**Background**

Mapping offices, forest services and pipeline patrols need to photograph long strips of country that have no runway and few roads. A small workshop will build an unmanned fixed-wing survey aircraft for them, about 40 a year. It has no laminating room. Two people bring the aircraft in an estate car, launch it from a catapult they already own, and land it in the nearest field.

**Goals**

- Carry a 1.5 kg payload that looks straight down, for 5 hours at 23 m/s or faster.
- Keep the payload's view clean and unobstructed.
- Come down in a small field at no more than 4.5 m/s, without harming payload or propulsion.
- Come down safely with a dead autopilot or a dead battery. Nothing may release by accident on the ground.
- Be ready to launch within 15 minutes of leaving the car, with hand tools.

**Constraints**

- Span 3 m. No packed piece longer than 1.9 m.
- Take-off mass 15 kg at most.
- Catapult: two forks at 528 mm centres push forward on round necks 8 mm across and 7 mm long, at 8 g. The aircraft leaves it at 20 m/s.
- Pull-ups of 4 g in flight.
- Standard camera: 60 x 60 mm body, 55 mm deep with its 44 mm lens, held by four M3 screws on a 50 mm square.
- Use from 0 to 40 °C in full sun, on grass and stubble.
- Cost aim: €3,000 a set for the parts that the workshop makes itself.

# The design

Stations are distances aft of the nose; heights are from the wing's chord plane. All sizes are in mm unless marked.

## Five hours decides the power, and the lens decides where it sits

I take 13 kg for all loads. At a lift-to-drag ratio of 10 the drag is 12.8 N; at 26 m/s and 60% propeller efficiency that asks 0.55 kW at the shaft. Five hours on lithium cells would need about 3.4 kWh with the motor's losses, or some 14 kg at 250 Wh/kg. Petrol should do it with 2.4 kg, so I take a petrol engine: a 30 cm³ two-stroke of 2.3 kW, which leaves power for the climb.

| Layout | For | Against |
|---|---|---|
| Tractor engine, normal tail | easy balance | exhaust and oil run back over the lens |
| Pusher, twin booms and tail | clean lens, wide balance range | two booms and a tail to build, pack and rig |
| **Tailless pusher, swept wing** | clean lens, three main pieces | narrow balance range |

I choose the third. The leading edge sweeps 24°, a reflexed section replaces the tail's trim, and winglets steady it in yaw. The area is about 0.69 m². Leaving the catapult at 20 m/s needs a lift coefficient of 255/(1.225 × 0.69 × 400) = 0.75. A plain section gives that; whether this reflexed one does with its elevons up is still to be worked out.

Tank and parachute lie near the balance point; packs and camera sit forward against the engine.

## Wings that come off without losing their bending strength

At 4 g the lift is 510 N. Each panel has 36% of the area, so I load it with 190 N, 640 along the spar. Where the socket ends, 7 inside the joint, the moment is 190 × 0.647 = 123 N m. The 19.85/16 carbon tube has a section modulus of 444 mm³, which gives 277 MPa. Outboard, where the moment falls, two thinner tubes carry on, each telescoped into the one before.

A single straight joiner can't follow a swept wing, and a bent carbon one needs its own mould. Instead, each panel's inner tube slides into a 273 long socket, and one aluminium block joins both sockets on the centreline. At 163 N m its bored arm sees 53 MPa. A dowel about 80 behind the tube sets incidence, and one screw through the dowel's groove locks the panel.

## Launching at 8 g

Each fork pushes with 13 × 78.5/2 = 510 N. The middle of the lug's neck is 6.8 below the rib that holds it, so its 8/4.5 shank sees 3.5 N m and 77 MPa there: easy for 7075-T6 aluminium, which yields near 500, even with notch and preload. Its screw clamps it to a metal insert, so no preload passes through the nylon rib.

## Landing with a propeller that hangs lower than the belly

The propeller's radius is 190, but the skid's sole is only 141 below the chord plane. A belly slide would strike the blades unless they happened to stop level, and a deeper fixed skid would cost drag for five hours. So a 3 m parachute brings the aircraft down at 3.7 m/s, onto an airbag packed in the skid.

The fall carries ½ × 13 × 3.7² = 89 J. Vents hold the bag at 1.3 kN; less the weight, that needs 76 of stroke, and more while pressure builds. The bag holds 25 litres and the blower gives 180 a minute, so filling takes over 8 s.

The bridle hangs on two carbon bars at stations 431 and 630. With 1,000 N at mid-span over 165, a 12/8 bar sees 303 MPa; the opening shock is yet to be measured, and the bar proof-loaded to it.

The lid's latch holds back about 20 N of springs and pilot chute. Friction on a 12 arm asks some 0.07 N m; the servo is rated at 0.35. Latch and blower get power only when the arming switch is on, flight has been signalled, and the ignition has been cut for 3 s; for packing, the switch powers the latch alone while it is held the other way. The board does the timing itself and draws on either battery, so a dead autopilot ends in an open canopy.

## Getting 3.2 litres in and out

The tank is 308 long and the parachute opening only 198, so the tank can't leave by the top. It is strapped to a belly hatch and comes down with it by ten screws. Four have round holes beside two pegs; six have slots, since long sintered parts vary in length. Apart from the one at the carburettor, the hose joints outside the tank lie in a drained scupper under the fuel hatch, and a closed bulkhead parts the tank bay from batteries and boards.

## Elevons

The air asks 0.4 N m at the hinge. A 12 servo arm on an 18 horn multiplies the servo's torque by 1.5, to 0.52 N m rated and 1.57 peak. The elevon swings ±25°, at 266°/s about its middle.

## Forty sets a year for €3,000

An injection tool at, say, €20,000 would put €500 on each shell in the first year. With no laminating room, that leaves forming, printing and cutting.

| Pieces | Material | Process | What it asks of the shape |
|---|---|---|---|
| Body shells, wing skins | ASA | vacuum forming, routed edges | everything falls away from the seam |
| Rings, root and stub ribs, sills, hatches, skid, winglets | PA12 | powder printing | openings for powder, play where parts fit |
| Frames, floors, tray | birch plywood | laser | flat, joined by tabs |
| Wing cores | 32 kg/m³ foam | routing from both sides | grooves open to one face |
| Elevons | cedar | routing | flat facets |
| Centre block | aluminium 7075-T6 | milling | rounded inner corners |
| Lugs, dowels | aluminium 7075-T6, stainless 303 | turning | round |
| Mount ring | aluminium 6061-T6 | laser | flat |
| Tank | HDPE | rotational moulding | generous radii, cushions for scatter |
| Propeller | beech | routing | hub cut flat |

Thin ASA skins alone would wrinkle, so a full foam core backs them. Engine, servos, carbon tubes, parachute, airbag and all electronics but the power board are bought.

## Leads, assembly and service

Camera and avionics ride on one tray that slides out through the nose; a drawer plug joins it to the airframe. The leads to wings and tail run outside the tank bay's walls. Each elevon servo's lead lies in a groove of the wing core and ends in a plug at the root. The silencer is on the left, and the tank vent ends on the right, ahead of the tank.

Frames, sockets and ribs go into the lower shell first, then the parachute tub, then the upper shell. The tank goes up with its hatch. Engine, mount and firewall are built on the bench and go in as one, by five screws that a straight key reaches past the engine.

## Check against the brief

| Target | Verdict |
|---|---|
| Span 3 m | met: about 2,997 over the winglets |
| Packed piece under 1.9 m | met: about 1.67 m, panel with joiner and winglet |
| 15 kg at take-off | met: 8.85 + 1.15 further payload + 2.4 fuel = 12.4 kg |
| 1.5 kg payload | mass allowed for; trim to be tested, and the mount, drawn with a 0.35 kg camera, to be proof-loaded with 1.5 kg at 8 g |
| 5 h at 23 m/s | to be tested; fuel allows 0.48 kg/h |
| Clean view | clean by layout: engine and exhaust lie behind the lens. Unobstructed not shown: the 69 opening's rim lies up to 45 below the lens, so the field of view must be drawn through it, and the opening widened if it cuts in |
| Camera fit | met: tray holes on a 50 square, and 19 free between the 55 deep camera and the window |
| Catapult | forks fit: necks 8 across and 7 long at 528 centres; 8 g to be proof-loaded; lift at 20 m/s not shown |
| 4 g | to be proof-loaded |
| 4.5 m/s descent | met by the canopy's rating, 3.7 m/s at 13 kg; drift, and so the field it needs, to be worked out |
| Harmless landing, no release on the ground | missed after a release below 31 m plus the canopy's opening loss, as the bag is then unfilled; otherwise to be tested |
| Safe release with a failure | missed with a failed latch servo or power board; to be tested with a dead autopilot or battery |
| 15 minutes' rigging | to be tested; one plug and one screw a panel |
| Heat and sun | to be tested on a loaded panel |
| 0 °C, grass and stubble | to be tested: a cold release, and the filled bag dropped on stubble |
| €3,000 | not costed; formed skins, printed fittings and laser-cut frames serve it |

Weak spots:

- With full tank and payload the balance moves forward; I estimate 13° of up-elevon at 20 m/s, over half the throw. If the trimmed lift then falls short of the launch's 0.75, the payload must move aft or the wing grow.
- A release too low leaves the bag unfilled. A landing on the skid's heel can then crack the belly hatch, which must be changed; the blades can strike too, and the tank hangs on that hatch. A planned release must therefore come at least 8.3 × 3.7 = 31 m up, plus what the canopy loses in opening, and before the first flight a drop on the bare skid has to show that a full tank stays tight. For a failure lower down the bag must fill faster; the model has no answer to that yet.
- Both batteries feed recovery, but there is one latch servo and one power board. If either fails, 12.4 kg can fall without a canopy, so before the first flight the lid needs a second, independent release that also stays shut on the ground and while the engine runs; the model that follows doesn't have it yet. A second latch beside the first would only be one more that must open. Still to be worked out are a catch that frees the hook when either of two drives moves, its room at the front of the tub, and a timer off the power board that tells flight from ground, cuts the ignition first and starts the blower too.
- On the ground the propeller must be set level to clear the grass.

design.py (build123d, millimetres) builds the pieces and their assembly, and ends with product, the parts list, where each made piece names the folder of its shop programs. Its other words: bodies: what moves as one, the first standing still; joins: how the copies of a body hold; joints: a tree, each at 0 in the pose drawn; stops: copies that meet at the end of a range; loops: pins that close a linkage; cables: drawn only; order: each copy with the way it comes from, and how far; show: about six seconds of the product at work; yearly: how many are made in a year; spec: the ratings, loads, sizes and flows of such a product; drives: what moves each axis; tools: tool points with their payload; balances: it walks, flies, swims or balances. Part 1 of 5:

FILE: design.py
import math
from collections import namedtuple
from functools import cache
from itertools import accumulate

from build123d import *


# Tailless pusher aircraft. x runs to the right wing, y to the nose, z up from the wing's chord plane.
UP, DOWN = 1, -1
DATUM_Z = 141  # chord plane above the sole of the skid
BOND, FLANK_BOND, BUTT = 0.1, 0.25, 0.075  # glue line under a skin; what is added to it at a frame's flanks; half of the line between two skins

# Pod rows: station, half width, height above and depth below the chord plane
POD = [(0, 0, 0, 0), (30, 30, 26, 28), (100, 53, 40, 49), (170, 71, 50, 65), (250, 87, 59, 81), (350, 101, 68, 102), (470, 110, 73, 117),
       (600, 106, 69, 103), (700, 95, 63, 81), (790, 81, 57, 66), (870, 68, 52, 56), (910, 58, 45, 48), (960, 0, 0, 0)]
POD_FULLNESS, FILLET_REACH, BODY_MIDDLE = 2.4, 70, 540
NOSE_SEAM, TAIL_END = 170, 870
# Wing stub rows: x, station of the leading edge, station of the trailing edge
STUB = [(-60, 240, 685), (0, 210, 688), (60, 240, 685), (120, 303, 679), (170, 355, 674), (220, 386, 670), (275, 412, 667)]
BODY_SECTIONS, BODY_OVERRUN = 42, 12
SHELL_WALL, SKIN_WALL, SEAM_GAP = 1.5, 0.8, 0.3
STRIP_WALL, STRIP_LAP, STRIP_DEPTH, REAR_STRIP_FROM = 1.4, 10, 14, 700  # strips inside the shells' seam

# Wing panel; it has no dihedral, and reflex stands in for washout
SEAM_X, ROOT_LE, ROOT_CHORD = STUB[-1][0], STUB[-1][1], STUB[-1][2] - STUB[-1][1]
TIP_X, TIP_LE, TIP_CHORD = 1476, 947, 154
CREST, UPPER, LOWER, EDGE = 0.3, 0.072, 0.048, 0.004  # section, 12% thick, in parts of the chord
REFLEX = {UP: 0.45, DOWN: 0.05}
# Main spar: three telescoped carbon tubes as outside, bore, start and end along the spar from the seam
# Bores are the mandrels' sizes; each outside is ground under the bore that it enters, by 0.15 where it slides and 0.3 where it is bonded
SPAR_Z = 2.5
SPAR_TUBES = [(19.85, 16, -278, 562), (15.7, 12, 452, 962), (11.7, 9, 872, 1292)]
SOCKET_D, SOCKET_BORE, SOCKET_FROM, SOCKET_TO, SOCKET_LEAD_IN, LIFT_PLACE = 22, 20, -280, -7, 14, 640
CORE_TAIL, CORE_RELIEF, LEAD_WAY_D, LEAD_WAY_END, HINGE_NOTCH, NUT_RECESS = 0.96, 8, 10, (57, -52), (6, 4), (8, 1)  # foam core
RIB_PLY, HINGE_SPAR_PLY, SERVO_BAY = 3, 6, (-58, 22)
FITTING_WIDTH, FITTING_WEB, TIP_BLOCK_X, PRINTED_SEAT = 20, 3, 1454, 0.25
DOWEL_D, DOWEL_HOLE_D, DOWEL_Z, DOWEL_FROM, DOWEL_TO, DOWEL_CHAMFER, DOWEL_GROOVE = 8, 8.2, 1.5, -8, 26, 1, (4.4, 4)
LOCK_X, LOCK_STATION, LOCK_SEAT_Z, LOCK_LENGTH = 264, 574, 9, 16
PLUG_D, PLUG_LENGTH, PLUG_STATION, PLUG_NOSE, PLUG_ROOM = 10, 16, 548, (7, 7), 13
LUG_X, LUG_STATION, LUG_SEAT_Z = 264, 513, -10  # catapult lugs
LUG_SHANK_D, LUG_SHANK, LUG_D, LUG_COLLAR, LUG_NECK, LUG_HEAD, LUG_BORE = 8, 16, 12, 3, 7, 3, 4.5
LUG_INSERT_SIZE, LUG_INSERT_HEAD, LUG_PLAY = (6.3, 8), (8, 1), 0.3  # the lug's shank meets its insert before its collar meets the rib

# Elevon
HINGE_INNER, HINGE_OUTER, HINGE_Z = (808, 808), (1472, 1056), 3
ELEVON_THROW, ELEVON_END_GAP = 25, 1.5
ELEVON_NOSE, ELEVON_LAND, ELEVON_BEVEL, HINGE_SPAR_FACE = 2.4, 2, 10, 2.8
HINGE_PLACES, HINGE_SHANK_D, HINGE_SHANK, HINGE_DROOP = [40, 219, 445, 660], 3.2, 17, 10
LINK_PLACE, HORN_ARM, HORN_PLATE, HORN_SLOT = 237, 18, 2, (8, 26, 6)  # linkage under the wing
SERVO_AHEAD, SERVO_Z, SERVO_PLY = 53, -1, 4
COVER_CHORD, COVER_SPAN, COVER_POSTS = (21, 79), (-51, 15), [(27, -46), (60, 10.5)]
FAIRING_AHEAD, FAIRING_Z, FAIRING_SIZE = 36, -6, (42, 16, 5.5)

# Servo, 10 mm wing type with a 25-tooth spline; arm, clevis and pin
SERVO_BACK, SERVO_FRONT, SERVO_THICK, SERVO_HEIGHT = -7, 23, 10, 35
SERVO_LUGS, SERVO_LUG, BLIND_NUT_D = [(-11, -8), (27, -8), (8, -39)], 2, 3
SERVO_RATED, SERVO_PEAK, SERVO_SPEED = 0.35, 1.05, 400
SERVO_ARM, ARM_PLANE, PIN_D, CLEVIS_LENGTH, ROD_START = 12, 2.5, 2, 16, 10
CLIP_GROOVE_D, CLIP_D, CLIP_THICK, CLIP_AT = 1.5, 4, 0.4, 6.1  # DIN 6799 clip on the throttle link's pins

# Winglet: bent up from the tip to a little past upright, then straight to its top; rows of the foot: station of the leading edge, chord
WINGLET_BEND, WINGLET_ANGLE, WINGLET_FIN, WINGLET_TOP_LE, WINGLET_TOP_CHORD = 16, 96, 140, 1097, 72
WINGLET_FOOT = [(TIP_LE, TIP_CHORD), (951, 152), (956, 149), (962, 146)]
FIN_UPPER, FIN_LOWER, FIN_WALL = 0.054, 0.044, 1.1
PEG_D, PEG_LENGTH, PEGS = 5, 10, [(966, 1.3), (1020, 0.5)]
BRACKET_AT, BRACKET_PITCH = (1487, 1020, 8.6), 4
BRACKET_SHEET, BRACKET_RADIUS, BRACKET_FOOT, BRACKET_RISE, BRACKET_WIDTH, BRACKET_CORNER = 1.5, 2, 25, 34, 52, 3
BRACKET_SCREW_X, BRACKET_SCREW_Z, BRACKET_SCREW_PITCH = -18, 27, 36

# Frames and floors of the centre body
MAIN_FRAME, BAY_TO, REAR_FRAME = 351, 657, 794
THICK_PLY, MAIN_PLY, THIN_PLY, SLOT_PLAY = 6, 4, 3, 0.25
BAY_X, BAY_TOP, BAY_TAB, BAY_PLY = 82.5, 17, (-32, -14), 4
BAY_SHOULDERS, BAY_STEP_Z = [(420, 446), (618, 602)], 47  # where a bay wall leaves the upper shell, and where it is down at BAY_TOP
LOOM_STATION, LOOM_Z, LOOM_HOLE_D, LOOM_BORE = 378, 29, 20, 17
# The firewall's screws stand where a straight key passes the engine; two pegs locate it
TAIL_RING, FIREWALL_PLAY, FIREWALL_SCREWS, FIREWALL_PEGS = 14, 0.4, [(-16, 42), (-54, 14), (54, -12), (16, -45), (-16, -45)], [(16, 42), (-54, -12)]
FIREWALL_PEG_D, FIREWALL_INSERT, KEY_WAY_D = 6, (5, 8), 8
# Each room of the tank bay has a drain at its lowest end; air comes in by them, and the propeller draws it out through the firewall
DRAIN_D, DRAINS, OUTLETS = 6, [(0, 408), (0, 760), (0, 803)], [(14, 788), (98, 392)]
BLOCK_HEIGHT, BLOCK_ARM, BLOCK_END, BLOCK_PAD, BLOCK_CROTCH, BLOCK_BOLT_X = 28, 15, -220, 42, 397, 31
TRAY_Z, TRAY_PLY, TRAY_HALF, TRAY_FRONT, TRAY_LEAD_IN, TAB = 5, 4, 60, 144, 2, 12
RAIL_PLAY, RAIL_WEB, RAIL_LIP, RAIL_Z, RAIL_TENON, RAIL_TIE = 0.4, 3, 4, (-12, 12), (6, 20), (6, 7)
RING_FROM, RING_TO, RING_WALL, LEDGE_X, LEDGE_STATION = 158, 184, 3.6, 50, 151
NOSE_SCREW_STATION, NOSE_SCREW_X, PITOT_D, PITOT_LENGTH, STATIC_AT, STATIC_D, STATIC_LENGTH = 164, 36, 6, 40, (140, -15), 6, 10
INSERT_D, INSERT_LENGTH, INSERT_SUNK, SPOT_FACE = 4, 4, 1.7, 0.25
M3_CLEAR, M4_CLEAR, M5_CLEAR, EDGE_BREAK = 3.4, 4.5, 5.5, 0.5
WELL_AT, WELL_TILT, WELL_SIZE, WELL_FLOOR = (0, 128, -39), 13, (62, 54), 2  # service well under the nose
SWITCHES_AT, SERVICE_AT, SERVICE_D = [(-19, 7), (0, 7), (19, 7)], (0, -15), 12

# Belly hatch: all the belly below the sills and between the tank stops; its screws stand at ribs, as x and the rib's number
SILL_Z, SILL_THICK, SILL_LAP, SILL_BOSS, BELLY_FLANGE, BELLY_SEAT = -46, 2.5, 14, 9, 2, 3.5
FIRST_RIB, RIB_PITCH, STRINGER_X, STRINGER = 442, 42, 30, (8, 5)
RIB_SECTIONS, RIB_CAP = [(8, 20), (6, 20), (4, 20), *[(2.5, 16)] * 5], 4  # web and cap width; the first ribs lie over the skid's heel
BELLY_SCREWS, BELLY_PEG, BELLY_PEG_D = [(92, 0), (92, 2), (91, 4), (77, 6), (66, 7)], (92, 1), 5
# The two screws beside each peg have ISO 273 coarse holes; the others have slots, which take up what hatch and sill scatter in length
BELLY_HOLE_D, BELLY_COUNTERBORE, BELLY_BOSS, BELLY_SLOT_TRAVEL = 3.6, 6.5, 9.5, 1.4
PIPED_DRAINS, BELLY_DRAINS, LIMBER_D = [(30, 470), (-30, 470)], [(52, 629), (-52, 629), (0, 713)], 5
# Skid, airbag and tail bumper
SKID_FROM, SKID_HEEL, SKID_TO, SKID_NOSE, SKID_TAIL_Z, SKID_HALF, SKID_WALL, SKID_FLOOR = 422, 490, 690, (12, 22), -96, 42, 4, 2
SKID_SCREW_X, SKID_RIBS, SKID_EAR_D, SKID_SEAT = 47, [1, 3, 5], 13, 3.5
BAG_FROM, BAG_RIM, BLOWER_STATION, BLOWER_D, BLOWER_HEIGHT, BLOWER_INLET, SPOUT_D, BLOWER_LEAD = 488, (2.5, 1.5), 460, 42, 21, 18, 12, (0, 432)
BUMPER_FROM, BUMPER_TO, BUMPER_Z, BUMPER_WIDTH = 812, 864, -80, 12

# Hatches
HATCH_FROM, HATCH_TO, HATCH_HALF, HATCH_FRONT_R, HATCH_REAR_R, HATCH_GAP = 405, 603, 88, 60, 10, 0.5
TUB_LEDGE, TUB_WALL, TUB_FLANGE, TUB_FLOOR, TUB_WELL_FROM = 6, 1.5, 8, -3, 438  # parachute tub
TONGUE_X, TONGUE_WIDTH, TONGUE_THICK, TONGUE_REACH, HATCH_SWING = 25, 16, 2.5, 7, 50  # the lid's tongues leave the shell at this angle
LATCH_X, LATCH_STATION, LATCH_Z, LATCH_TURN = -8, 416.5, 61, 90  # the arm sweeps level over the lid's hook, so the lid can't turn it
HOOK_RAMP, GUIDE_THICK, GUIDE_TAPER, GUIDE_TIP_Z = (4, 1.5), 3, 11, 42  # the arm draws a proud lid down a 21 degree ramp
HOOK_POST, LID_RIB, LID_RIB_Z = LATCH_STATION + 16.5, 2.5, 46  # the hook's post and the lid's cross rib stand just aft of the arm's sweep
EJECTOR_AT, EJECTOR_D, EJECTOR_WIRE, EJECTOR_COILS, EJECTOR_FREE, EJECTOR_FITTED = (37, 418.5, 50), 11, 0.7, 8, 35, 18  # 4 N each side
PILOT_CHUTE_STATION, PILOT_CHUTE_D, PILOT_CHUTE_PACKED = 505, 84, 11
# The bridle's legs are hitched to bars ahead of and behind the centre of gravity; the rear one rises through a fairlead under the lid's tail
BAR_STATIONS, BAR_Z, BAR_D, BAR_BORE = (431, 630), 28, 12, 8
SLIT_WIDTH, SLIT_TO, FAIRLEAD_WIDTH, FAIRLEAD_TO, FAIRLEAD_R, NICHE_HALF, NICHE_WALL, NICHE_TOP, NICHE_BEVEL = 12, 640, 20, 650, 8, 21, 3, 57, (14, 8)
FUEL_HATCH_FROM, FUEL_HATCH_TO, FUEL_HATCH_HALF, FUEL_HATCH_R, FUEL_HATCH_SCREW = 660, 770, 35, 10, 8
FUEL_LEDGE, NAIL_NOTCH = 6, (8, 3)

# Tank rows: station, half width, top, upper and lower corner radius; it is deepest ahead of the balance point, and its bottom rises aft from the knee
TANK_BOTTOM, TANK_KNEE, TANK_RISE = -97, 535, 11
TANK = [(430, 76, -9, 10, 40), (TANK_KNEE, 76, -9, 10, 40), (602, 76, -9, 10, 40), (672, 73, 30, 16, 40), (738, 56, 30, 16, 36)]
TANK_WALL, TANK_END_R, TANK_NECK_D, TANK_BORE, TANK_NECK = 3, 10, 32, 20, 10
FILLER_STATION, TANK_STRAPS, TANK_PADS, PAD_SIZE, PAD_THICK = 700, [463, 589], [484, 626], (68, 92), 3
# Moulding scatters the tank by 1% and petrol swells it by 2% more: cushions take this up at its ends, and as much play as the pads are thick at its sides
STRAP_WIDTH, STRAP_THICK, TANK_PLAY, TANK_STOP_TOP, CUSHION = 20, 1, 10, -16, (84, 30, 12)
SCUPPER_Z, SCUPPER_WALL, SCUPPER_HOLE_D, NECK_SEAL = 33.5, 1.5, 40, (56, 38, 5)
HOSE_D, SCUPPER_WAYS = 5, {"drain": (0, 37.6), "vent": (8, 48), "feed": (-8, 48)}
STOPPER_TUBES, STOPPER_REACH, STOPPER_ELBOW = {"feed": (-6, 0), "vent": (6, 0), "fill": (0, 6), "bleed": (0, -6)}, 14, 8
FILTER_STATION, FILTER_D, FILTER_LENGTH, VALVE_LENGTH, NIPPLE = 740, 10, 26, 20, 8
PICKUP_STATION, PICKUP_D, PICKUP_LENGTH = 545, 12, 22

# Payload and avionics
CAMERA_STATION, CAMERA_SIZE, CAMERA_SCREWS, LENS_D, LENS_LENGTH = 300, (60, 60, 33), 50, 44, 22
DAMPER_D, DAMPER_HEIGHT, DAMPER_HOLE_D, SLEEVE_D = 10, 4, 7, 4
WINDOW_D, GLASS_D, GLASS_Z = 69, 75, -75
# Both packs lie side by side under the centre block, as near the balance point as they can; each has an x and a width
PACK_STATION, PACK_Z, PACK_LENGTH, PACK_HEIGHT, MAIN_PACK, SPARK_PACK = 376.5, -59, 74, 43, (-12.25, 86), (44.25, 22)
PACK_WELL_HALF, PACK_PLAY, PACK_WALL, PACK_LIP = 55.75, 0.5, 1.5, 3
BOARD_STATION, BOARD_SIZE, BOARD_HOLES, BOARD_THICK, STANDOFF = 208, (96, 104), (82, 94), 1.6, 5
BOARD_PLUGS = {"main pack": (-28, 46), "nose": (0, 46), "ignition pack": (28, 46), "camera": (-42, 24), "arming": (-6.5, -19), "airframe": (-15.5, -46), "autopilot": (22, -46)}
TRAY_WAYS, TRAY_WAY = [(-39, 271), (39, 271)], (14, 10)
DRAWER_Z, DRAWER_WALL, DRAWER_FLANGE, DRAWER_BODY, DRAWER_SCREW_X, DRAWER_PIN_X, DRAWER_FLOAT = 24, 335, (72, 14, 2), (44, 10), 31, 24.5, 1
AUTOPILOT_AT, AUTOPILOT_SIZE, PILOT_DAMPERS = (0, 292), (39, 54, 16), (28, 40)
GNSS_AT, GNSS_D, RADIO_AT, RADIO_SIZE = (-38, 300), 34, (0, 238), (57, 30, 13)
RECEIVER_AT, AIRSPEED_AT, ANTENNA_AT = (42, 300), (0, 166), (560, -34)

# Engine: a 30 cm3 two-stroke single, canted to the right
# The exhaust is open for 155 degrees and the transfers for 120; compression is 9.7 to 1
ENGINE_STATION, ENGINE_CANT, BORE, CRANK_THROW, CON_ROD = 956, 38, 36, 15, 52
ENGINE_BACK, ENGINE_LUG_R, ENGINE_LUG = -40, 46, 9
DECK, HEAD_TOP, FIN_SIZE, PORT_Y, PORT_FACE, PORT_BOLTS = 30, 92, (62, 60), 43, -31, 36
PISTON_CROWN, PISTON_SKIRT, BORE_END, CHAMBER, EXHAUST_WINDOW, TRANSFER_D, TRANSFER_Y = 12, 18.5, 80, (30, 3.5), (54, 18, 10), 7, (16, 55)
CRANK_BEARINGS, HUB_FACE, SHAFT_END = [14, 36], 64, 102
ISOLATOR_D, ISOLATOR_LENGTH, ISOLATOR_SQUARE = 18, 15, 68
RING_PLATE, RING_D, RING_BORE, STANDOFF_D = 5, 116, 76, 12
THROTTLE_STATION, THROTTLE_X, THROTTLE_SWING, THROTTLE_SERVO_STATION, ENGINE_FLOOR_HALF = 897, 26, 75, 826, 61
IGNITION_Z, IGNITION_SIZE, IGNITION_PLAY, IGNITION_WALL, IGNITION_PAD, KEEPER = -26, (36, 20, 56), 0.3, 1.5, 4, (46, 20, 1.5)
SILENCER_FRONT, SILENCER_REAR, SILENCER_D = (-107, 799, -7), (-85, 944, -9), 42
STAY_AT, STAY_WIDTH, STAY_THICK = (-60, -24), 14, 4  # a tab near the can's middle is bolted to an ear of the mount ring
GROMMET_HOLE_D, GROMMET_BORE, TOP_GROMMETS, SIDE_GROMMET = 8, 5.2, [(-17, 805), (-20, 822)], (852, 12)
SHIELD_FROM, SHIELD_Z, SHIELD_THICK = 790, (-28, 10), 0.5  # heat shield on the pod beside the silencer

# Propeller, 15 x 13 inch pusher, which takes the engine's 2.3 kW at 8500 rpm and pushes 85 N at rest; rows of radius, chord, thickness and blade angle
PROP = [(0, 38, 25, 0), (20, 34, 22, 17), (40, 30, 12, 35), (70, 35, 7.5, 32), (105, 38, 5.5, 27), (150, 33, 3.8, 20), (190, 19, 2.4, 16)]
PROP_HUB, PROP_BORE, PROP_ANGLE, WASHER_D, WASHER_THICK, WASHER_CHAMFER = 20, 10.1, 9, 34, 4, 1.5

BASE = (Align.CENTER, Align.CENTER, Align.MIN)
TOP = (Align.CENTER, Align.CENTER, Align.MAX)


# ---------------------------------------------------------------- Lines of the aircraft

def spot(x, station, z=0):
    return Vector(x, -station, z)


def fair(rows, at):
    """The row at any place, on smooth curves through the rows."""
    k = max(0, min(sum(row[0] <= at for row in rows) - 1, len(rows) - 2))
    a, b = rows[k], rows[k + 1]
    before, after = rows[max(k - 1, 0)], rows[min(k + 2, len(rows) - 1)]
    step = b[0] - a[0]
    t = (at - a[0]) / step
    slopes = [((b[i] - before[i]) / (b[0] - before[0]), (after[i] - a[i]) / (after[0] - a[0])) for i in range(1, len(a))]
    return [(1 + 2 * t) * (1 - t) ** 2 * u + t * t * (3 - 2 * t) * v + step * t * (1 - t) * ((1 - t) * p - t * q) for u, v, (p, q) in zip(a[1:], b[1:], slopes)]


def crossing(outside_by, inner, outer):
    """The place between inner and outer where outside_by passes zero."""
    for _ in range(22):
        middle = (inner + outer) / 2
        inner, outer = (middle, outer) if outside_by(middle) < 0 else (inner, middle)
    return (inner + outer) / 2


Foil = namedtuple("Foil", "front chord crest up low edge")


@cache
def planform(x):
    """Station of the leading edge, and the chord, of the right panel."""
    t = (x - SEAM_X) / (TIP_X - SEAM_X)
    return ROOT_LE + t * (TIP_LE - ROOT_LE), ROOT_CHORD + t * (TIP_CHORD - ROOT_CHORD)


@cache
def stub_planform(x, wall=0):
    """A wall is thicker along the chord where the leading edge is swept."""
    front, back = fair(STUB, x)
    front += wall * (math.hypot(1, fair(STUB, x + 1)[0] - front) - 1)
    return front, back - front


@cache
def foil(front, chord, wall=0, up=UPPER, low=LOWER):
    """A wing section, or the room that lies wall inside it."""
    return Foil(front + wall, chord - 2 * wall, CREST * chord - wall, up * chord - wall, low * chord - wall, EDGE * chord + SKIN_WALL - wall)


def core_foil(front, chord, wall, up=UPPER, low=LOWER):
    """The room inside a thick wall; it ends short of the trailing edge."""
    return Foil(front + 2 * wall, 0.76 * chord, CREST * chord - 2 * wall, up * chord - wall, low * chord - wall, 0.5)


def foil_height(f, station, side):
    """Height from the chord line: an elliptic nose, a reflexed back and a round trailing edge."""
    aft, high = station - f.front, f.up if side == UP else f.low
    if aft < f.crest:
        return high * math.sqrt(max(1 - (1 - aft / f.crest) ** 2, 0))
    v = min((aft - f.crest) / (f.chord - f.edge - f.crest), 1)
    radius = f.edge + (high - f.edge) * (1 - v * v) * (1 - REFLEX[side] * v * v)
    return math.sqrt(max(radius ** 2 - max(aft - f.chord + f.edge, 0) ** 2, 0))


def panel_height(point, side, wall=0):
    return foil_height(foil(*planform(point.X), wall), -point.Y, side)


def foil_edges(plane, f, side):
    """One side of a section as edges, in the YZ plane of plane."""
    high, last, round_weights = f.up if side == UP else f.low, f.chord - f.edge, [1, math.sqrt(0.5), 1]
    at = lambda aft, z: plane.from_local_coords((0, -f.front - aft, side * z))
    fall = (1, 1, 1 - (1 + REFLEX[side]) / 6, 1 - (1 + REFLEX[side]) / 2, 0)
    return [Edge.make_bezier(at(0, 0), at(0, high), at(f.crest, high), weights=round_weights),
            Edge.make_bezier(*[at(f.crest + (last - f.crest) * k / 4, f.edge + (high - f.edge) * part) for k, part in enumerate(fall)]),
            Edge.make_bezier(at(last, f.edge), at(f.chord, f.edge), at(f.chord, 0), weights=round_weights)]


def foil_face(plane, f):
    return Face(Wire(foil_edges(plane, f, UP) + foil_edges(plane, f, DOWN)))


def skirted(edges, side, skirt):
    """One side of a section, closed beyond the chord plane by a skirt with draft."""
    nose, tail = edges[0] @ 0, edges[-1] @ 1
    corners = [tail, tail + Vector(0, -skirt / 10, -side * skirt), nose + Vector(0, skirt / 10, -side * skirt), nose]
    return Wire([*edges, *(Edge.make_line(a, b) for a, b in zip(corners, corners[1:]))])


@cache
def panel_half(side, wall=0, skirt=2, first=SEAM_X - 10, last=TIP_X + 10):
    """The upper or lower half of the right panel as one solid."""
    return Solid.make_loft([skirted(foil_edges(Plane((x, 0, 0)), foil(*planform(x), wall), side), side, skirt) for x in (first, (first + last) / 2, last)])


@cache
def pod_row(station, wall):
    """Half width, height and depth of the pod, wall inside its skin."""
    ends = {POD[0][0]: wall, POD[-1][0]: -wall}
    squares = [(s + ends.get(s, 0), *(max(v - wall, 0) ** 2 * (s not in ends) for v in sizes)) for s, *sizes in POD]
    return [math.sqrt(max(v, 1e-4)) for v in fair(squares, station)]


def clear_of_ellipse(x, y, a, b):
    """How far a point lies outside a quarter ellipse, by stepping along its circles of curvature."""
    u = v = math.sqrt(0.5)
    for _ in range(4):
        cx, cy = (a * a - b * b) * u ** 3 / a, (b * b - a * a) * v ** 3 / b
        part = math.hypot(a * u - cx, b * v - cy) / math.hypot(x - cx, y - cy)
        u, v = max((cx + (x - cx) * part) / a, 0), max((cy + (y - cy) * part) / b, 0)
        u, v = u / math.hypot(u, v), v / math.hypot(u, v)
    return math.copysign(math.hypot(x - a * u, y - b * v), math.hypot(x / a, y / b) - 1)


def clear_of_body(x, station, z, wall=0):
    """About how far a point lies outside the centre body: pod and wing stub, blended by a fillet."""
    side, x, z = UP if z >= 0 else DOWN, abs(x), max(abs(z), 1e-6)
    half, *heights = pod_row(station, wall)
    size = ((x / half) ** POD_FULLNESS + (z / heights[side == DOWN]) ** POD_FULLNESS) ** (1 / POD_FULLNESS)
    pod = (1 - 1 / size) * math.hypot(x, z)
    f = foil(*stub_planform(x, wall), wall)
    ahead, last, high = f.front + f.crest - station, f.front + f.chord - f.edge, f.up if side == UP else f.low
    if ahead > 0:
        wing = clear_of_ellipse(ahead, z, f.crest, high)
    else:
        wing = math.hypot(max(station - last, 0), z) - foil_height(f, min(station, last), side)
    reach = FILLET_REACH + 0.7 * wall
    return min(pod, wing) - max(1 - abs(pod - wing) / reach, 0) ** 3 * reach / 5


def body_height(x, station, side, wall=0):
    return crossing(lambda z: clear_of_body(x, station, side * z, wall), 0, 120)


@cache
def body_profile(x, side, wall, count=40):
    """Stations and heights of the chordwise section at x, from the leading to the trailing edge."""
    front, back = (crossing(lambda s: clear_of_body(x, s, 0, wall), BODY_MIDDLE, end) for end in (wall, POD[-1][0] - wall))
    parts = [-math.cos(math.pi * k / count) for k in range(count + 1)]
    stations = [BODY_MIDDLE + v * (back - front) / 2 + v * v * ((front + back) / 2 - BODY_MIDDLE) for v in parts]
    return [(s, side * body_height(x, s, side, wall) * (0 < k < count)) for k, s in enumerate(stations)]


def curve(points, closed=False):
    return Edge.make_spline(points, periodic=closed, parameters=list(range(len(points) + closed)))


@cache
def section_places():
    """Values of x at which the sections differ by even steps, so that the loft stays fair."""
    fine = spaced(0, SEAM_X + BODY_OVERRUN, 96)
    rows = [[(x, *point) for point in body_profile(x, UP, 0, 8)] for x in fine]
    run = [0, *accumulate(sum(map(math.dist, a, b)) for a, b in zip(rows, rows[1:]))]
    places = [fair(list(zip(run, fine)), far)[0] for far in spaced(0, run[-1], BODY_SECTIONS)]
    return [-x for x in places[:0:-1]] + places


@cache
def body_half(side, wall=0, skirt=2):
    """The upper or lower half of the centre body as one solid."""
    return Solid.make_loft([skirted([curve([spot(x, s, z) for s, z in body_profile(abs(x), side, wall)])], side, skirt) for x in section_places()])


def girth(station, wall, count=32):
    """The pod's section across the nose."""
    ways = [(math.cos(a), math.sin(a)) for a in (2 * math.pi * (k + 0.5) / count for k in range(count))]
    radii = [crossing(lambda r: clear_of_body(r * u, station, r * v, wall), 0, 120) for u, v in ways]
    return Face(Wire([curve([spot(r * u, station, r * v) for r, (u, v) in zip(radii, ways)], closed=True)]))


def skin_plane(x, station, side):
    """The plane that touches the centre body above or below a point, facing outward."""
    z = side * body_height(x, station, side)
    slope = [clear_of_body(x + a, station - b, z + c) - clear_of_body(x - a, station + b, z - c) for a, b, c in ((0.2, 0, 0), (0, 0.2, 0), (0, 0, 0.2))]
    return Plane(spot(x, station, z), z_dir=slope)


def to_shell(start, way):
    """How far the glue line of the shells lies from a point inside them."""
    reached = lambda far: start + way * far
    return crossing(lambda far: clear_of_body(reached(far).X, -reached(far).Y, reached(far).Z, SHELL_WALL + BOND), 0, 160)


def arcs(points):
    """A chain of arcs through an odd number of points."""
    return [Edge.make_three_point_arc(*points[k:k + 3]) for k in range(0, len(points) - 2, 2)]


def plate_outline(upper, lower):
    """A flat outline between two chains of points that run the same way."""
    return Face(Wire([*arcs(upper), Edge.make_line(upper[-1], lower[-1]), *arcs(lower[::-1]), Edge.make_line(lower[0], upper[0])]))


def spaced(first, last, count):
    return [first + (last - first) * k / (count - 1) for k in range(count)]


def frame_outline(station, ply, last=86, play=0, plumb=False):
    """A frame that fits the shells on both its faces; its flanks are cut straight from last degrees off the upright, or plumb from their tops."""
    def edge(side, angle):
        way = Vector(math.sin(math.radians(angle)), 0, side * math.cos(math.radians(angle)))
        return way * (min(to_shell(spot(0, s), way) for s in (station, station + ply)) - FLANK_BOND * way.X ** 4 - play)

    def chain(side, end):
        points = [edge(side, angle) for angle in spaced(0, end, 21)]
        return [(-p.X, p.Z) for p in points[:0:-1]] + [(p.X, p.Z) for p in points]
    foot = crossing(lambda angle: edge(DOWN, angle).X - edge(UP, last).X, last, 90) if plumb else last
    return plate_outline(chain(DOWN, foot), chain(UP, last))


def block(x0, x1, s0, s1, z0, z1):
    """A box between two values each of x, station and z."""
    x0, x1, z0, z1 = *sorted((x0, x1)), *sorted((z0, z1))
    return Solid.make_box(x1 - x0, s1 - s0, z1 - z0, Plane((x0, -s1, z0)))


def round_bar(plane, diameter, first, last):
    return Solid.make_cylinder(diameter / 2, last - first, plane.offset(first))


def prism(face, first, last):
    return Solid.extrude(face.moved(Pos(0, 0, first)), (0, 0, last - first))


def hatch_outline(first, last, half, front_radius, rear_radius, grow=0):
    with BuildSketch() as outline:
        with Locations((0, -(first + last) / 2)):
            Rectangle(2 * (half + grow), last - first + 2 * grow)
        rear, front = outline.vertices().group_by(Axis.Y)
        fillet(front, front_radius + grow)
        fillet(outline.vertices().group_by(Axis.Y)[0], rear_radius + grow)
    return outline.face()


def parachute_outline(grow=0):
    return hatch_outline(HATCH_FROM, HATCH_TO, HATCH_HALF, HATCH_FRONT_R, HATCH_REAR_R, grow)


def slit_outline(width, last, radius):
    """A strip from under the lid's rear edge to station last."""
    with BuildSketch() as slit:
        with Locations((0, -last)):
            RectangleRounded(width, last - HATCH_TO + 2 * TUB_LEDGE, radius, align=(Align.CENTER, Align.MIN))
    return slit.face()


def fairlead_outline(grow=0):
    return slit_outline(FAIRLEAD_WIDTH + 2 * grow, FAIRLEAD_TO + grow, 4 + grow)


def lid_outline(grow=0):
    with BuildSketch() as lid:
        add([parachute_outline(grow), slit_outline(SLIT_WIDTH + 2 * grow, SLIT_TO + grow, 1)])
    return lid.face()


def fuel_outline(grow=0):
    return hatch_outline(FUEL_HATCH_FROM, FUEL_HATCH_TO, FUEL_HATCH_HALF, FUEL_HATCH_R, FUEL_HATCH_R, grow)


# ---------------------------------------------------------------- Datum planes

def along(first, last):
    """A plane square to a spanwise line: x points forward, y up and z along the line."""
    way = (last - first).normalized()
    return Plane(first, x_dir=Vector(0, 0, 1).cross(way), z_dir=way)


def inside(plane, origin=(0, 0, 0), x=(1, 0, 0), z=(0, 0, 1)):
    """A plane given in the coordinates of another."""
    way = lambda v: plane.from_local_coords(tuple(v)) - plane.origin
    return Plane(plane.from_local_coords(tuple(origin)), x_dir=way(x), z_dir=way(z))


def heading(angle):
    return Vector(math.cos(math.radians(angle)), math.sin(math.radians(angle)))


def left(plane, flip="y"):
    """The same place on the left side, for a piece that is symmetric in its own x, y or z."""
    image = lambda v: Vector(-v.X, v.Y, v.Z)
    return Plane(image(plane.origin), x_dir=image(plane.x_dir) * (-1 if flip == "x" else 1), z_dir=image(plane.z_dir) * (-1 if flip == "z" else 1))


def both(plane, flip="y"):
    return [plane, left(plane, flip)]


def pairs(planes, flip="y"):
    """All on the right, then all on the left."""
    return [*planes, *(left(plane, flip) for plane in planes)]


def across(station):
    """The plane of a frame: x to the right, y up, z aft."""
    return Plane.XZ.offset(station)


def level(x, station, z, side=UP):
    return Plane(spot(x, station, z), x_dir=(1, 0, 0), z_dir=(0, 0, side))


def chord_line(part, z=0):
    return along(spot(SEAM_X, ROOT_LE + part * ROOT_CHORD, z), spot(TIP_X, TIP_LE + part * TIP_CHORD, z))


def meets(plane, other, ahead):
    """The x in plane at which it meets the upright face that lies ahead of the line of other."""
    return (ahead - other.to_local_coords(plane.origin).X) / plane.x_dir.dot(other.x_dir)


def reaches(plane, x):
    """How far along the line of plane that x is reached."""
    return (x - plane.origin.X) / plane.z_dir.X


def beside_spar(x, station, z):
    return Plane(spot(x, station, z), x_dir=SPAR.x_dir, z_dir=SPAR.z_dir)


def corners(width, length):
    return [(u * width / 2, v * length / 2) for u in (1, -1) for v in (1, -1)]


SPAR = chord_line(CREST, SPAR_Z)
HINGE = along(spot(*HINGE_INNER, HINGE_Z), spot(*HINGE_OUTER, HINGE_Z))
LINK = HINGE.offset(LINK_PLACE)
DOWEL = inside(beside_spar(LOCK_X, LOCK_STATION, DOWEL_Z), (DOWEL_D / 2, 0, 0))
LOCK, LOCK_INSERT = level(LOCK_X, LOCK_STATION, LOCK_SEAT_Z), level(LOCK_X, LOCK_STATION, LOCK_SEAT_Z - LOCK_LENGTH, DOWN)
PLUG = beside_spar(SEAM_X, PLUG_STATION, DOWEL_Z)
LUG = level(LUG_X, LUG_STATION, LUG_SEAT_Z)
LUG_INSERT, LUG_SCREW = LUG.offset(LUG_SHANK + LUG_INSERT_SIZE[1]), level(LUG_X, LUG_STATION, LUG_SEAT_Z - LUG_COLLAR - LUG_NECK - LUG_HEAD, DOWN)
CORE = Plane((SPAR.origin.X, SPAR.origin.Y, 0), x_dir=SPAR.z_dir, z_dir=(0, 0, 1))
CLOSING_RIB = HINGE.offset(-ELEVON_END_GAP - RIB_PLY / 2)
HINGES = [HINGE.offset(place) for place in HINGE_PLACES]
FORK_WAY, EYE_WAY = heading(-HINGE_DROOP), heading(180 + HINGE_DROOP)

WING_SERVO = inside(LINK, (SERVO_AHEAD, SERVO_Z - HINGE_Z, -ARM_PLANE), x=(-1, 0, 0))
WING_ARM = inside(WING_SERVO, x=(0, 1, 0))
SERVO_FLOOR = inside(LINK, (0, SERVO_Z - HINGE_Z + (SERVO_LUG + SERVO_PLY) / 2, 0), z=(0, -1, 0))
HORN_PIN = LINK.from_local_coords((0, -HORN_ARM, 0))
THROTTLE_LEVER = heading(90 - THROTTLE_SWING / 2)
THROTTLE = Plane(spot(THROTTLE_X, THROTTLE_STATION), x_dir=(0, THROTTLE_LEVER.X, THROTTLE_LEVER.Y), z_dir=(1, 0, 0))
THROTTLE_SERVO = Plane(spot(THROTTLE_X - ARM_PLANE, THROTTLE_SERVO_STATION), x_dir=(0, -1, 0), z_dir=(1, 0, 0))
THROTTLE_ARM = Plane(THROTTLE_SERVO.origin, x_dir=THROTTLE.x_dir, z_dir=(1, 0, 0))
THROTTLE_PIN = THROTTLE.from_local_coords((SERVO_ARM, 0, 0))
LATCH = level(LATCH_X, LATCH_STATION, LATCH_Z)
LATCH_ARM = inside(LATCH, x=(0, -1, 0))
LATCH_SEATS = [inside(LATCH, (x, SERVO_LUG / 2, z), z=(0, -1, 0)) for x, z in SERVO_LUGS]
HATCH_AXIS = Plane(spot(0, HATCH_TO, body_height(0, HATCH_TO, UP)), x_dir=(0, 1, 0), z_dir=(1, 0, 0))
EJECTORS = both(level(*EJECTOR_AT))
BRIDLE_BARS = [Plane(spot(-BAY_X - BAY_PLY / 2, station, BAR_Z), z_dir=(1, 0, 0)) for station in BAR_STATIONS]
FILTER, VENT_VALVE = (inside(across(FILTER_STATION), (*SCUPPER_WAYS[line], 0)) for line in ("feed", "vent"))

BRACKET = Plane(spot(*BRACKET_AT), x_dir=(1, 0, 0), z_dir=(0, -heading(BRACKET_PITCH).Y, heading(BRACKET_PITCH).X))
FOOT_SEATS = [inside(BRACKET, (BRACKET_SCREW_X, way * BRACKET_SCREW_PITCH / 2, 0)) for way in (1, -1)]
FIN_WAY = heading(WINGLET_ANGLE)
BRACKET_LEG = Plane((0, 0, 0), x_dir=(FIN_WAY.X, 0, FIN_WAY.Y), z_dir=(-FIN_WAY.Y, 0, FIN_WAY.X))
LEG_HOLES = [inside(BRACKET_LEG, (BRACKET_SCREW_Z, way * BRACKET_SCREW_PITCH / 2, 0)) for way in (1, -1)]
FIN_SEATS = [inside(BRACKET, hole.origin, hole.x_dir, hole.z_dir) for hole in LEG_HOLES]
PEG_SEATS = [Plane(spot(TIP_X, station, z), z_dir=(-1, 0, 0)) for station, z in PEGS]

NOSE_SEATS = [skin_plane(way * NOSE_SCREW_X, NOSE_SCREW_STATION, side) for way in (1, -1) for side in (UP, DOWN)]
LEDGE_SEATS = both(level(LEDGE_X, LEDGE_STATION, TRAY_Z))
FUEL_SEATS = [skin_plane(way * (FUEL_HATCH_HALF - FUEL_HATCH_SCREW), station, UP)
              for way in (1, -1) for station in (FUEL_HATCH_FROM + FUEL_HATCH_SCREW, FUEL_HATCH_TO - FUEL_HATCH_SCREW)]
RIBS = [FIRST_RIB + k * RIB_PITCH for k in range(len(RIB_SECTIONS))]
SKID_SEATS = pairs([skin_plane(SKID_SCREW_X, RIBS[k], DOWN) for k in SKID_RIBS])
SILL_SEATS, BELLY_PEG_SEAT = [level(x, RIBS[k], SILL_Z, DOWN) for x, k in BELLY_SCREWS], level(BELLY_PEG[0], RIBS[BELLY_PEG[1]], SILL_Z)
HOLE_SEATS, SLOT_SEATS = pairs(SILL_SEATS[:2]), pairs(SILL_SEATS[2:])
BLOWER, BLOWER_GROMMET = level(0, BLOWER_STATION, SKID_FLOOR - DATUM_Z), skin_plane(*BLOWER_LEAD, DOWN)
SPOUT = inside(BLOWER, (0, 0, BLOWER_HEIGHT / 2), z=(0, -1, 0))
SIDE_GROMMET_X = crossing(lambda x: clear_of_body(x, *SIDE_GROMMET), 0, 120)
GROMMET_SEATS = [skin_plane(x, station, UP) for x, station in (*TOP_GROMMETS, (SIDE_GROMMET_X, SIDE_GROMMET[0]))]
OUTLET_SEATS = [skin_plane(x, station, DOWN) for x, station in OUTLETS]
STATIC_SEATS = both(skin_plane(crossing(lambda x: clear_of_body(x, *STATIC_AT), 0, 120), STATIC_AT[0], DOWN))
WELL = Plane(spot(*WELL_AT), x_dir=(1, 0, 0), z_dir=(0, heading(WELL_TILT).Y, -heading(WELL_TILT).X))
SWITCHES, SERVICE = [inside(WELL, (x, y, 0), x=(0, 1, 0)) for x, y in SWITCHES_AT], inside(WELL, (*SERVICE_AT, 0))
DRAIN_SEATS = [skin_plane(x, station, DOWN) for x, station in DRAINS]

FIREWALL = TAIL_END - THICK_PLY
BAY_FROM = MAIN_FRAME + MAIN_PLY
BELLY_FROM, BELLY_TO = TANK[0][0] - TANK_PLAY, TANK[-1][0] + TANK_PLAY
TANK_STOPS = BELLY_FROM - MAIN_PLY, BELLY_TO
FIREWALL_SEATS = [inside(across(FIREWALL), (x, z, 0)) for x, z in FIREWALL_SCREWS]
IGNITION = inside(across(TAIL_END), (0, IGNITION_Z, 0), z=(0, 0, -1))
TRAY_TOP = TRAY_Z + TRAY_PLY
RAIL_X = TRAY_HALF + RAIL_PLAY
ENGINE_FLOOR_Z = -SERVO_LUG / 2 - SERVO_PLY
BOARD = level(0, BOARD_STATION, TRAY_TOP + STANDOFF)
ENGINE = across(ENGINE_STATION)
CYLINDER = inside(ENGINE, x=heading(-ENGINE_CANT))
PISTON_Y = math.sqrt(CON_ROD ** 2 - CRANK_THROW ** 2)
PORT = inside(CYLINDER, (PORT_FACE, PORT_Y, 0), x=(0, 0, 1), z=(-1, 0, 0))
RING_STATION = TAIL_END + ISOLATOR_LENGTH
STAY = inside(across(RING_STATION + RING_PLATE), (*STAY_AT, 0))
STANDOFF_LENGTH = ENGINE_STATION + ENGINE_BACK - RING_STATION - RING_PLATE
ISOLATORS = corners(ISOLATOR_SQUARE, ISOLATOR_SQUARE)
ENGINE_LUGS = [tuple(heading(angle) * ENGINE_LUG_R)[:2] for angle in (0, 90, 180, 270)]
# Holes in the firewall as x, z and diameter: for the pushrod, the tank bay's air and the fuel hose
PUSHROD_WAY, AIR_WAY, FUEL_WAY = (THROTTLE_X, 11, 12), (-22, 12, 16), (0, 20, GROMMET_HOLE_D)


# ---------------------------------------------------------------- Features that several pieces share

def insert_hole(seat):
    """The stepped hole of an M3 heat-set insert whose top lies on seat."""
    return [round_bar(seat, INSERT_D, -INSERT_LENGTH, 3), round_bar(seat, M3_CLEAR, -INSERT_LENGTH - 3, -INSERT_LENGTH + 1)]


def screw_seat(seat):
    """Hole and spot face of an M3 button screw in a curved cover."""
    return [round_bar(seat, M3_CLEAR, -5, 1), round_bar(seat, 6.2, -SPOT_FACE, 2)]


def mirrored(shape):
    with BuildPart() as piece:
        add(shape)
        mirror(about=Plane.YZ, mode=Mode.REPLACE)
    return piece.part


def servo_window(plane, servo):
    """The window for a servo and its arm in a floor, and the places of its three screws."""
    at = lambda x, z: tuple(plane.to_local_coords(servo.from_local_coords((x, 0, z))))[:2]
    back, front, foot, head = SERVO_BACK - 0.3, SERVO_FRONT + 0.3, -SERVO_HEIGHT - 0.3, 9
    return Face(Wire.make_polygon([at(back, foot), at(front, foot), at(front, head), at(back, head)])), [at(*lug) for lug in SERVO_LUGS]


# ---------------------------------------------------------------- Centre body

def shell_blank(side):
    with BuildPart() as shell:
        add(body_half(side))
        add(block(SEAM_GAP / 2 - SEAM_X, SEAM_X - SEAM_GAP / 2, NOSE_SEAM, TAIL_END, side * BUTT, side * DATUM_Z), mode=Mode.INTERSECT)
        add(body_half(side, SHELL_WALL, 4), mode=Mode.SUBTRACT)
    return shell.part


LOCK_HOLE_D, LUG_HOLE_D = 7, LUG_D + 1

def make_upper_shell():
    with BuildPart() as shell:
        add(shell_blank(UP))
        add([prism(opening, 0, 100) for opening in (parachute_outline(), fairlead_outline(), fuel_outline())], mode=Mode.SUBTRACT)
        with Locations(*both(LOCK)):
            Hole(LOCK_HOLE_D / 2, 6)
        with Locations(*GROMMET_SEATS):
            Hole(GROMMET_HOLE_D / 2, 4)
    return shell.part


def belly(first=BELLY_FROM, last=BELLY_TO, top=SILL_Z):
    """All that lies below the sills, between two stations."""
    return block(-SEAM_X, SEAM_X, first, last, -DATUM_Z, top)


def make_lower_shell():
    with BuildPart() as shell:
        add(shell_blank(DOWN))
        add(belly(top=SILL_Z + SEAM_GAP), mode=Mode.SUBTRACT)
        with Locations(level(0, CAMERA_STATION, GLASS_Z)):
            Hole(WINDOW_D / 2, 30)
        with Locations(*both(LUG)):
            Hole(LUG_HOLE_D / 2, 6)
        with Locations(*DRAIN_SEATS):
            Hole(DRAIN_D / 2, 4)
        with Locations(*OUTLET_SEATS):
            Hole(GROMMET_HOLE_D / 2, 4)
    return shell.part


def seam_line(first, last, depth):
    """Points that lie depth inside the right seam's glue line."""
    half = lambda s: Vector(crossing(lambda x: clear_of_body(x, s, 0, SHELL_WALL + BOND), 0, SEAM_X + 60), -s)
    return [half(s) - (half(s - 1) - half(s + 1)).normalized().cross(Vector(0, 0, 1)) * depth for s in spaced(first - 14, last + 14, 24)]


def seam_band(first, last, outer, inner):
    """The plan of a band along the right seam, as far as the stub rib."""
    edges = [seam_line(first, last, depth) for depth in (outer, inner)]
    with BuildSketch() as band:
        with BuildLine():
            for edge, end in zip(edges, (0, -1)):
                Spline(*edge)
                Line(edges[0][end], edges[1][end])
        make_face()
        with Locations((0, -last)):
            Rectangle(SEAM_X - FITTING_WIDTH - BOND, last - first, align=(Align.MIN, Align.MIN), mode=Mode.INTERSECT)
    return band.face()


def seam_strip(first, last):
    """Laps the inside of both shells along their seam, where a groove takes the spare glue"""
    with BuildPart() as strip:
        add(prism(seam_band(first, last, STRIP_WALL / 2, 2 * STRIP_WALL), -1.2, 1.2))
        for side in (UP, DOWN):
            lap = prism(seam_band(first, last, -3, STRIP_DEPTH), side * 0.4, side * STRIP_LAP) & body_half(side, SHELL_WALL + BOND)
            add(lap - body_half(side, SHELL_WALL + BOND + STRIP_WALL, 4))
    return strip.part


@cache
def make_front_seam_strip_right():
    """Its web closes the wing root beside the main frame."""
    wall = SHELL_WALL + 3 * BOND
    places = spaced(make_main_frame().bounding_box().max.X + BOND, crossing(lambda x: clear_of_body(x, MAIN_FRAME, -3, wall), 0, SEAM_X) - 0.5, 7)
    with BuildPart() as strip:
        add(seam_strip(RING_TO + BOND, ROOT_LE + 4))
        with BuildSketch(across(MAIN_FRAME)):
            add(plate_outline(*([(x, side * body_height(x, MAIN_FRAME, side, wall)) for x in places] for side in (DOWN, UP))))
        extrude(amount=MAIN_PLY)
    return strip.part


def make_front_seam_strip_left():
    return mirrored(make_front_seam_strip_right())


@cache
def make_rear_seam_strip_right():
    with BuildPart() as strip:
        add(seam_strip(REAR_STRIP_FROM, FIREWALL - TAIL_RING - 6))
    return strip.part


def make_rear_seam_strip_left():
    return mirrored(make_rear_seam_strip_right())


def nose_sections(first, last, wall):
    return [girth(first + (last - first) * t ** 1.7, wall) for t in spaced(0, 1, 20)]


def service_well(wall=0):
    with BuildPart() as well:
        with BuildSketch(WELL.offset(-wall)):
            RectangleRounded(WELL_SIZE[0] + 2 * wall, WELL_SIZE[1] + 2 * wall, 8 + wall)
        extrude(amount=40)
    return well.part


def make_nose_cap():
    """A well keeps the switches and the service socket off the ground; a static port lies flush in each flank"""
    with BuildPart() as room:
        loft(nose_sections(12, NOSE_SEAM + 1, SHELL_WALL - 0.05))
        add([service_well(WELL_FLOOR), *(round_bar(seat, STATIC_D + 4, -5, 1) for seat in STATIC_SEATS)], mode=Mode.SUBTRACT)
    with BuildPart() as cap:
        loft(nose_sections(1, NOSE_SEAM - SEAM_GAP, 0))
        add([room.part, service_well()], mode=Mode.SUBTRACT)
        add([*(round_bar(seat, 6.4, -4, 1) for seat in SWITCHES), round_bar(SERVICE, SERVICE_D + 0.4, -4, 1)], mode=Mode.SUBTRACT)
        add([round_bar(across(0), PITOT_D + 0.1, 0, 14), *(round_bar(seat, STATIC_D + 0.2, -6, 1) for seat in STATIC_SEATS)], mode=Mode.SUBTRACT)
        add([cut for seat in NOSE_SEATS for cut in screw_seat(seat)], mode=Mode.SUBTRACT)
    return cap.part


def tray_rail():
    """The right one of the two channels in which the tray slides; its tenon is bonded into the main frame."""
    def groove(station, flare):
        return across(station) * strap_round(2 * (RAIL_X + flare), TRAY_Z, TRAY_TOP + RAIL_PLAY + flare)
    with BuildPart() as rail:
        add([block(RAIL_X, RAIL_X + RAIL_WEB, RING_FROM, MAIN_FRAME, *RAIL_Z), block(RAIL_X, RAIL_X + RAIL_TENON[0], MAIN_FRAME - 2 * RAIL_TIE[0], BAY_FROM, -RAIL_TENON[1] / 2, RAIL_TENON[1] / 2)])
        add(block(TRAY_HALF - RAIL_LIP, RAIL_X, RING_FROM, MAIN_FRAME, TRAY_Z - RAIL_WEB, RAIL_Z[1]))
        loft([groove(RING_FROM, 1.2), groove(RING_FROM + 8, 0), groove(MAIN_FRAME, 0)], ruled=True, mode=Mode.SUBTRACT)
    return rail.part


def make_nose_ring():
    """Joins the shells' front rims, and carries the nose cap and the tray's rails"""
    with BuildPart() as room:
        loft([girth(s, RING_WALL) for s in spaced(RING_FROM - 1, RING_TO + 1, 4)])
        add([round_bar(seat, 9, -9.5, 0) for seat in NOSE_SEATS], mode=Mode.SUBTRACT)
    with BuildPart() as ring:
        loft([girth(s, SHELL_WALL + BOND) for s in spaced(RING_FROM, RING_TO, 4)])
        add(room.part, mode=Mode.SUBTRACT)
        with BuildSketch(Plane.XY.offset(TRAY_Z)):
            flank = [(pod_row(s, RING_WALL - 1)[0], -s) for s in (RING_FROM + 2, RING_TO - 2)]
            ledge = [(LEDGE_X - 5, 5 - LEDGE_STATION), (LEDGE_X + 8, 5 - LEDGE_STATION), *flank, (LEDGE_X + 8, 2 - RING_TO), (LEDGE_X - 5, -RING_FROM)]
            Polygon(*ledge[::-1], align=None)
            mirror(about=Plane.YZ)
        extrude(amount=8, dir=(0, 0, -1))
        add([tray_rail(), tray_rail().mirror(Plane.YZ)])
        add(block(-RAIL_X, RAIL_X, MAIN_FRAME - RAIL_TIE[0], MAIN_FRAME, RAIL_Z[0], RAIL_Z[0] + RAIL_TIE[1]))  # ties the rails' far ends
        add([cut for seat in [*(s.offset(-INSERT_SUNK) for s in NOSE_SEATS), *LEDGE_SEATS] for cut in insert_hole(seat)], mode=Mode.SUBTRACT)
    return ring.part


def make_tail_ring():
    """Joins the shells' rear rims; the firewall is screwed to it, and comes out with engine, servo and ignition unit"""
    first, (insert_d, insert_length) = FIREWALL - TAIL_RING, FIREWALL_INSERT
    with BuildPart() as room:
        loft([girth(s, RING_WALL) for s in spaced(first - 1, FIREWALL + 1, 3)])
        for x, z in FIREWALL_SCREWS + FIREWALL_PEGS:
            with BuildSketch(across(first - 2)):
                SlotCenterPoint((1.2 * x, 1.2 * z), (x, z), 11)
            extrude(amount=TAIL_RING + 4, mode=Mode.SUBTRACT)
    with BuildPart() as peg:
        Cylinder(FIREWALL_PEG_D / 2, THICK_PLY - 0.5, align=BASE)
        chamfer(peg.edges().sort_by(Axis.Z)[-1], 1)
    with BuildPart() as ring:
        loft([girth(s, SHELL_WALL + BOND) for s in spaced(first, FIREWALL, 3)])
        add([room.part, round_bar(GROMMET_SEATS[2], GROMMET_HOLE_D + 5, -8, 1)], mode=Mode.SUBTRACT)
        add([inside(across(FIREWALL), (x, z, 0)) * peg.part for x, z in FIREWALL_PEGS])
        add([cut for seat in FIREWALL_SEATS for cut in (round_bar(seat, insert_d, -insert_length, 1), round_bar(seat, M4_CLEAR, -insert_length - 3, 0))], mode=Mode.SUBTRACT)
    return ring.part


def bay_slots():
    """The slots for the tabs of the two bay walls."""
    with BuildSketch() as slots:
        with Locations((BAY_X, sum(BAY_TAB) / 2), (-BAY_X, sum(BAY_TAB) / 2)):
            Rectangle(BAY_PLY + SLOT_PLAY, BAY_TAB[1] - BAY_TAB[0] + SLOT_PLAY)
    return slots.sketch


@cache
def make_main_frame():
    """A closed bulkhead between the electrics and the tank bay; the drawer socket and the pack well are sealed into it, and the seam strips' webs to its plumb flanks."""
    with BuildPart() as frame:
        with BuildSketch():
            add(frame_outline(MAIN_FRAME, MAIN_PLY, 79, plumb=True))
            add([bay_slots(), pack_outline(PACK_WALL + BOND)], mode=Mode.SUBTRACT)
            with Locations((0, DRAWER_Z)):
                Rectangle(2 * DRAWER_PIN_X + 7 + SLOT_PLAY, DRAWER_BODY[1] + SLOT_PLAY, mode=Mode.SUBTRACT)
            with Locations((BLOCK_BOLT_X, SPAR_Z), (-BLOCK_BOLT_X, SPAR_Z)):
                Circle(M5_CLEAR / 2, mode=Mode.SUBTRACT)
            with GridLocations(2 * RAIL_X + RAIL_TENON[0], 0, 2, 1):
                Rectangle(*(size + SLOT_PLAY for size in RAIL_TENON), mode=Mode.SUBTRACT)
        extrude(amount=MAIN_PLY)
    return frame.part


def make_bay_wall():
    """Side of the tank bay, as deep as the pod where the joiner passes; aft of that it stands on a sill; x is the station, y is up."""
    def edge(first, last, side, count):
        return [(s, side * (to_shell(spot(BAY_X + BAY_PLY / 2, s, side), Vector(0, 0, side)) + 1)) for s in spaced(first, last, count)]
    (front_top, front_foot), (rear_top, rear_foot) = BAY_SHOULDERS
    keel, fore, aft = edge(BAY_FROM, BELLY_FROM, DOWN, 5), edge(BAY_FROM, front_top, UP, 3), edge(rear_top, BAY_TO, UP, 3)
    socket, sill = -SPAR.offset(reaches(SPAR, BAY_X)).origin.Y, SILL_Z + SILL_THICK
    with BuildPart() as wall:
        with BuildSketch():
            with BuildLine():
                add(arcs(keel) + arcs(fore) + arcs(aft))
                Line(keel[0], fore[0])
                Polyline(fore[-1], (front_top, BAY_STEP_Z), (front_foot, BAY_STEP_Z), (front_foot, BAY_TOP), (rear_foot, BAY_TOP), aft[0])
                Polyline(aft[-1], (BAY_TO, sill), (BELLY_FROM, sill), keel[-1])
            make_face()
            with Locations((MAIN_FRAME + MAIN_PLY / 2, sum(BAY_TAB) / 2)):
                Rectangle(MAIN_PLY, BAY_TAB[1] - BAY_TAB[0])
            with Locations((socket, SPAR_Z)):
                SlotOverall(SOCKET_D + 4, SOCKET_D + 0.1, mode=Mode.SUBTRACT)
            with Locations(*[(station, BAR_Z) for station in BAR_STATIONS]):
                Circle((BAR_D + 0.2) / 2, mode=Mode.SUBTRACT)
            with Locations((LOOM_STATION, LOOM_Z)):
                Circle(LOOM_HOLE_D / 2, mode=Mode.SUBTRACT)
        extrude(amount=BAY_PLY / 2, both=True)
    return wall.part


def tank_bottom(station):
    return TANK_BOTTOM + max(station - TANK_KNEE, 0) * math.tan(math.radians(TANK_RISE))


def under_tank(station, rise=0):
    """The plane of the tank's bottom, or one that lies rise above it."""
    slope = heading(TANK_RISE * (station > TANK_KNEE))
    return Plane(spot(0, station, tank_bottom(station) + rise), x_dir=(1, 0, 0), z_dir=(0, slope.Y, slope.X))


def tank_section(row, grow=0):
    station, half, top, upper, lower = row
    bottom = tank_bottom(station)
    with BuildSketch() as section:
        with Locations((0, (top + bottom) / 2)):
            Rectangle(2 * (half + grow), top - bottom + 2 * grow)
        fillet(section.vertices().group_by(Axis.Y)[-1], upper + grow)
        fillet(section.vertices().group_by(Axis.Y)[0], lower + grow)
    return section.face()


def tank_hull(grow, past):
    """The tank without its neck: grow larger all round, and past longer at each end."""
    stations = [TANK[0][0] - past, *(row[0] for row in TANK[1:-1]), TANK[-1][0] + past]
    with BuildPart() as hull:
        loft([across(station) * tank_section(row, grow) for station, row in zip(stations, TANK)], ruled=True)
    return hull.part


def tank_stop(station):
    """Takes the full tank's 240 N in a launch."""
    with BuildPart() as stop:
        with BuildSketch():
            add(frame_outline(station, MAIN_PLY, 80))
            with Locations((0, TANK_STOP_TOP)):
                Rectangle(2 * BAY_X - BAY_PLY, 100, align=(Align.CENTER, Align.MAX), mode=Mode.INTERSECT)
        extrude(amount=MAIN_PLY, dir=(0, 0, 1))
    return stop.part


def make_front_tank_stop():
    return tank_stop(TANK_STOPS[0])


def make_rear_tank_stop():
    return tank_stop(TANK_STOPS[1])


def make_tank_cushion():
    """Closed-cell NBR sponge, stuck on a tank stop."""
    with BuildPart() as cushion:
        with BuildSketch():
            RectangleRounded(*CUSHION[:2], 5)
        extrude(amount=CUSHION[2])
    return cushion.part


def make_tank_pad():
    with BuildPart() as pad:
        with BuildSketch():
            RectangleRounded(*PAD_SIZE, 4)
            RectangleRounded(*(size - 22 for size in PAD_SIZE), 10, mode=Mode.SUBTRACT)
        extrude(amount=PAD_THICK)
    return pad.part


FLOOR_TABS, FLOOR_TAB = (44, -44), 14


def floor_slots(play=SLOT_PLAY):
    """The slots for the tabs of the engine bay floor."""
    with BuildSketch() as slots:
        with Locations(*[(x, ENGINE_FLOOR_Z + SERVO_PLY / 2) for x in FLOOR_TABS]):
            Rectangle(FLOOR_TAB + 2 * play, SERVO_PLY + play)
    return slots.sketch
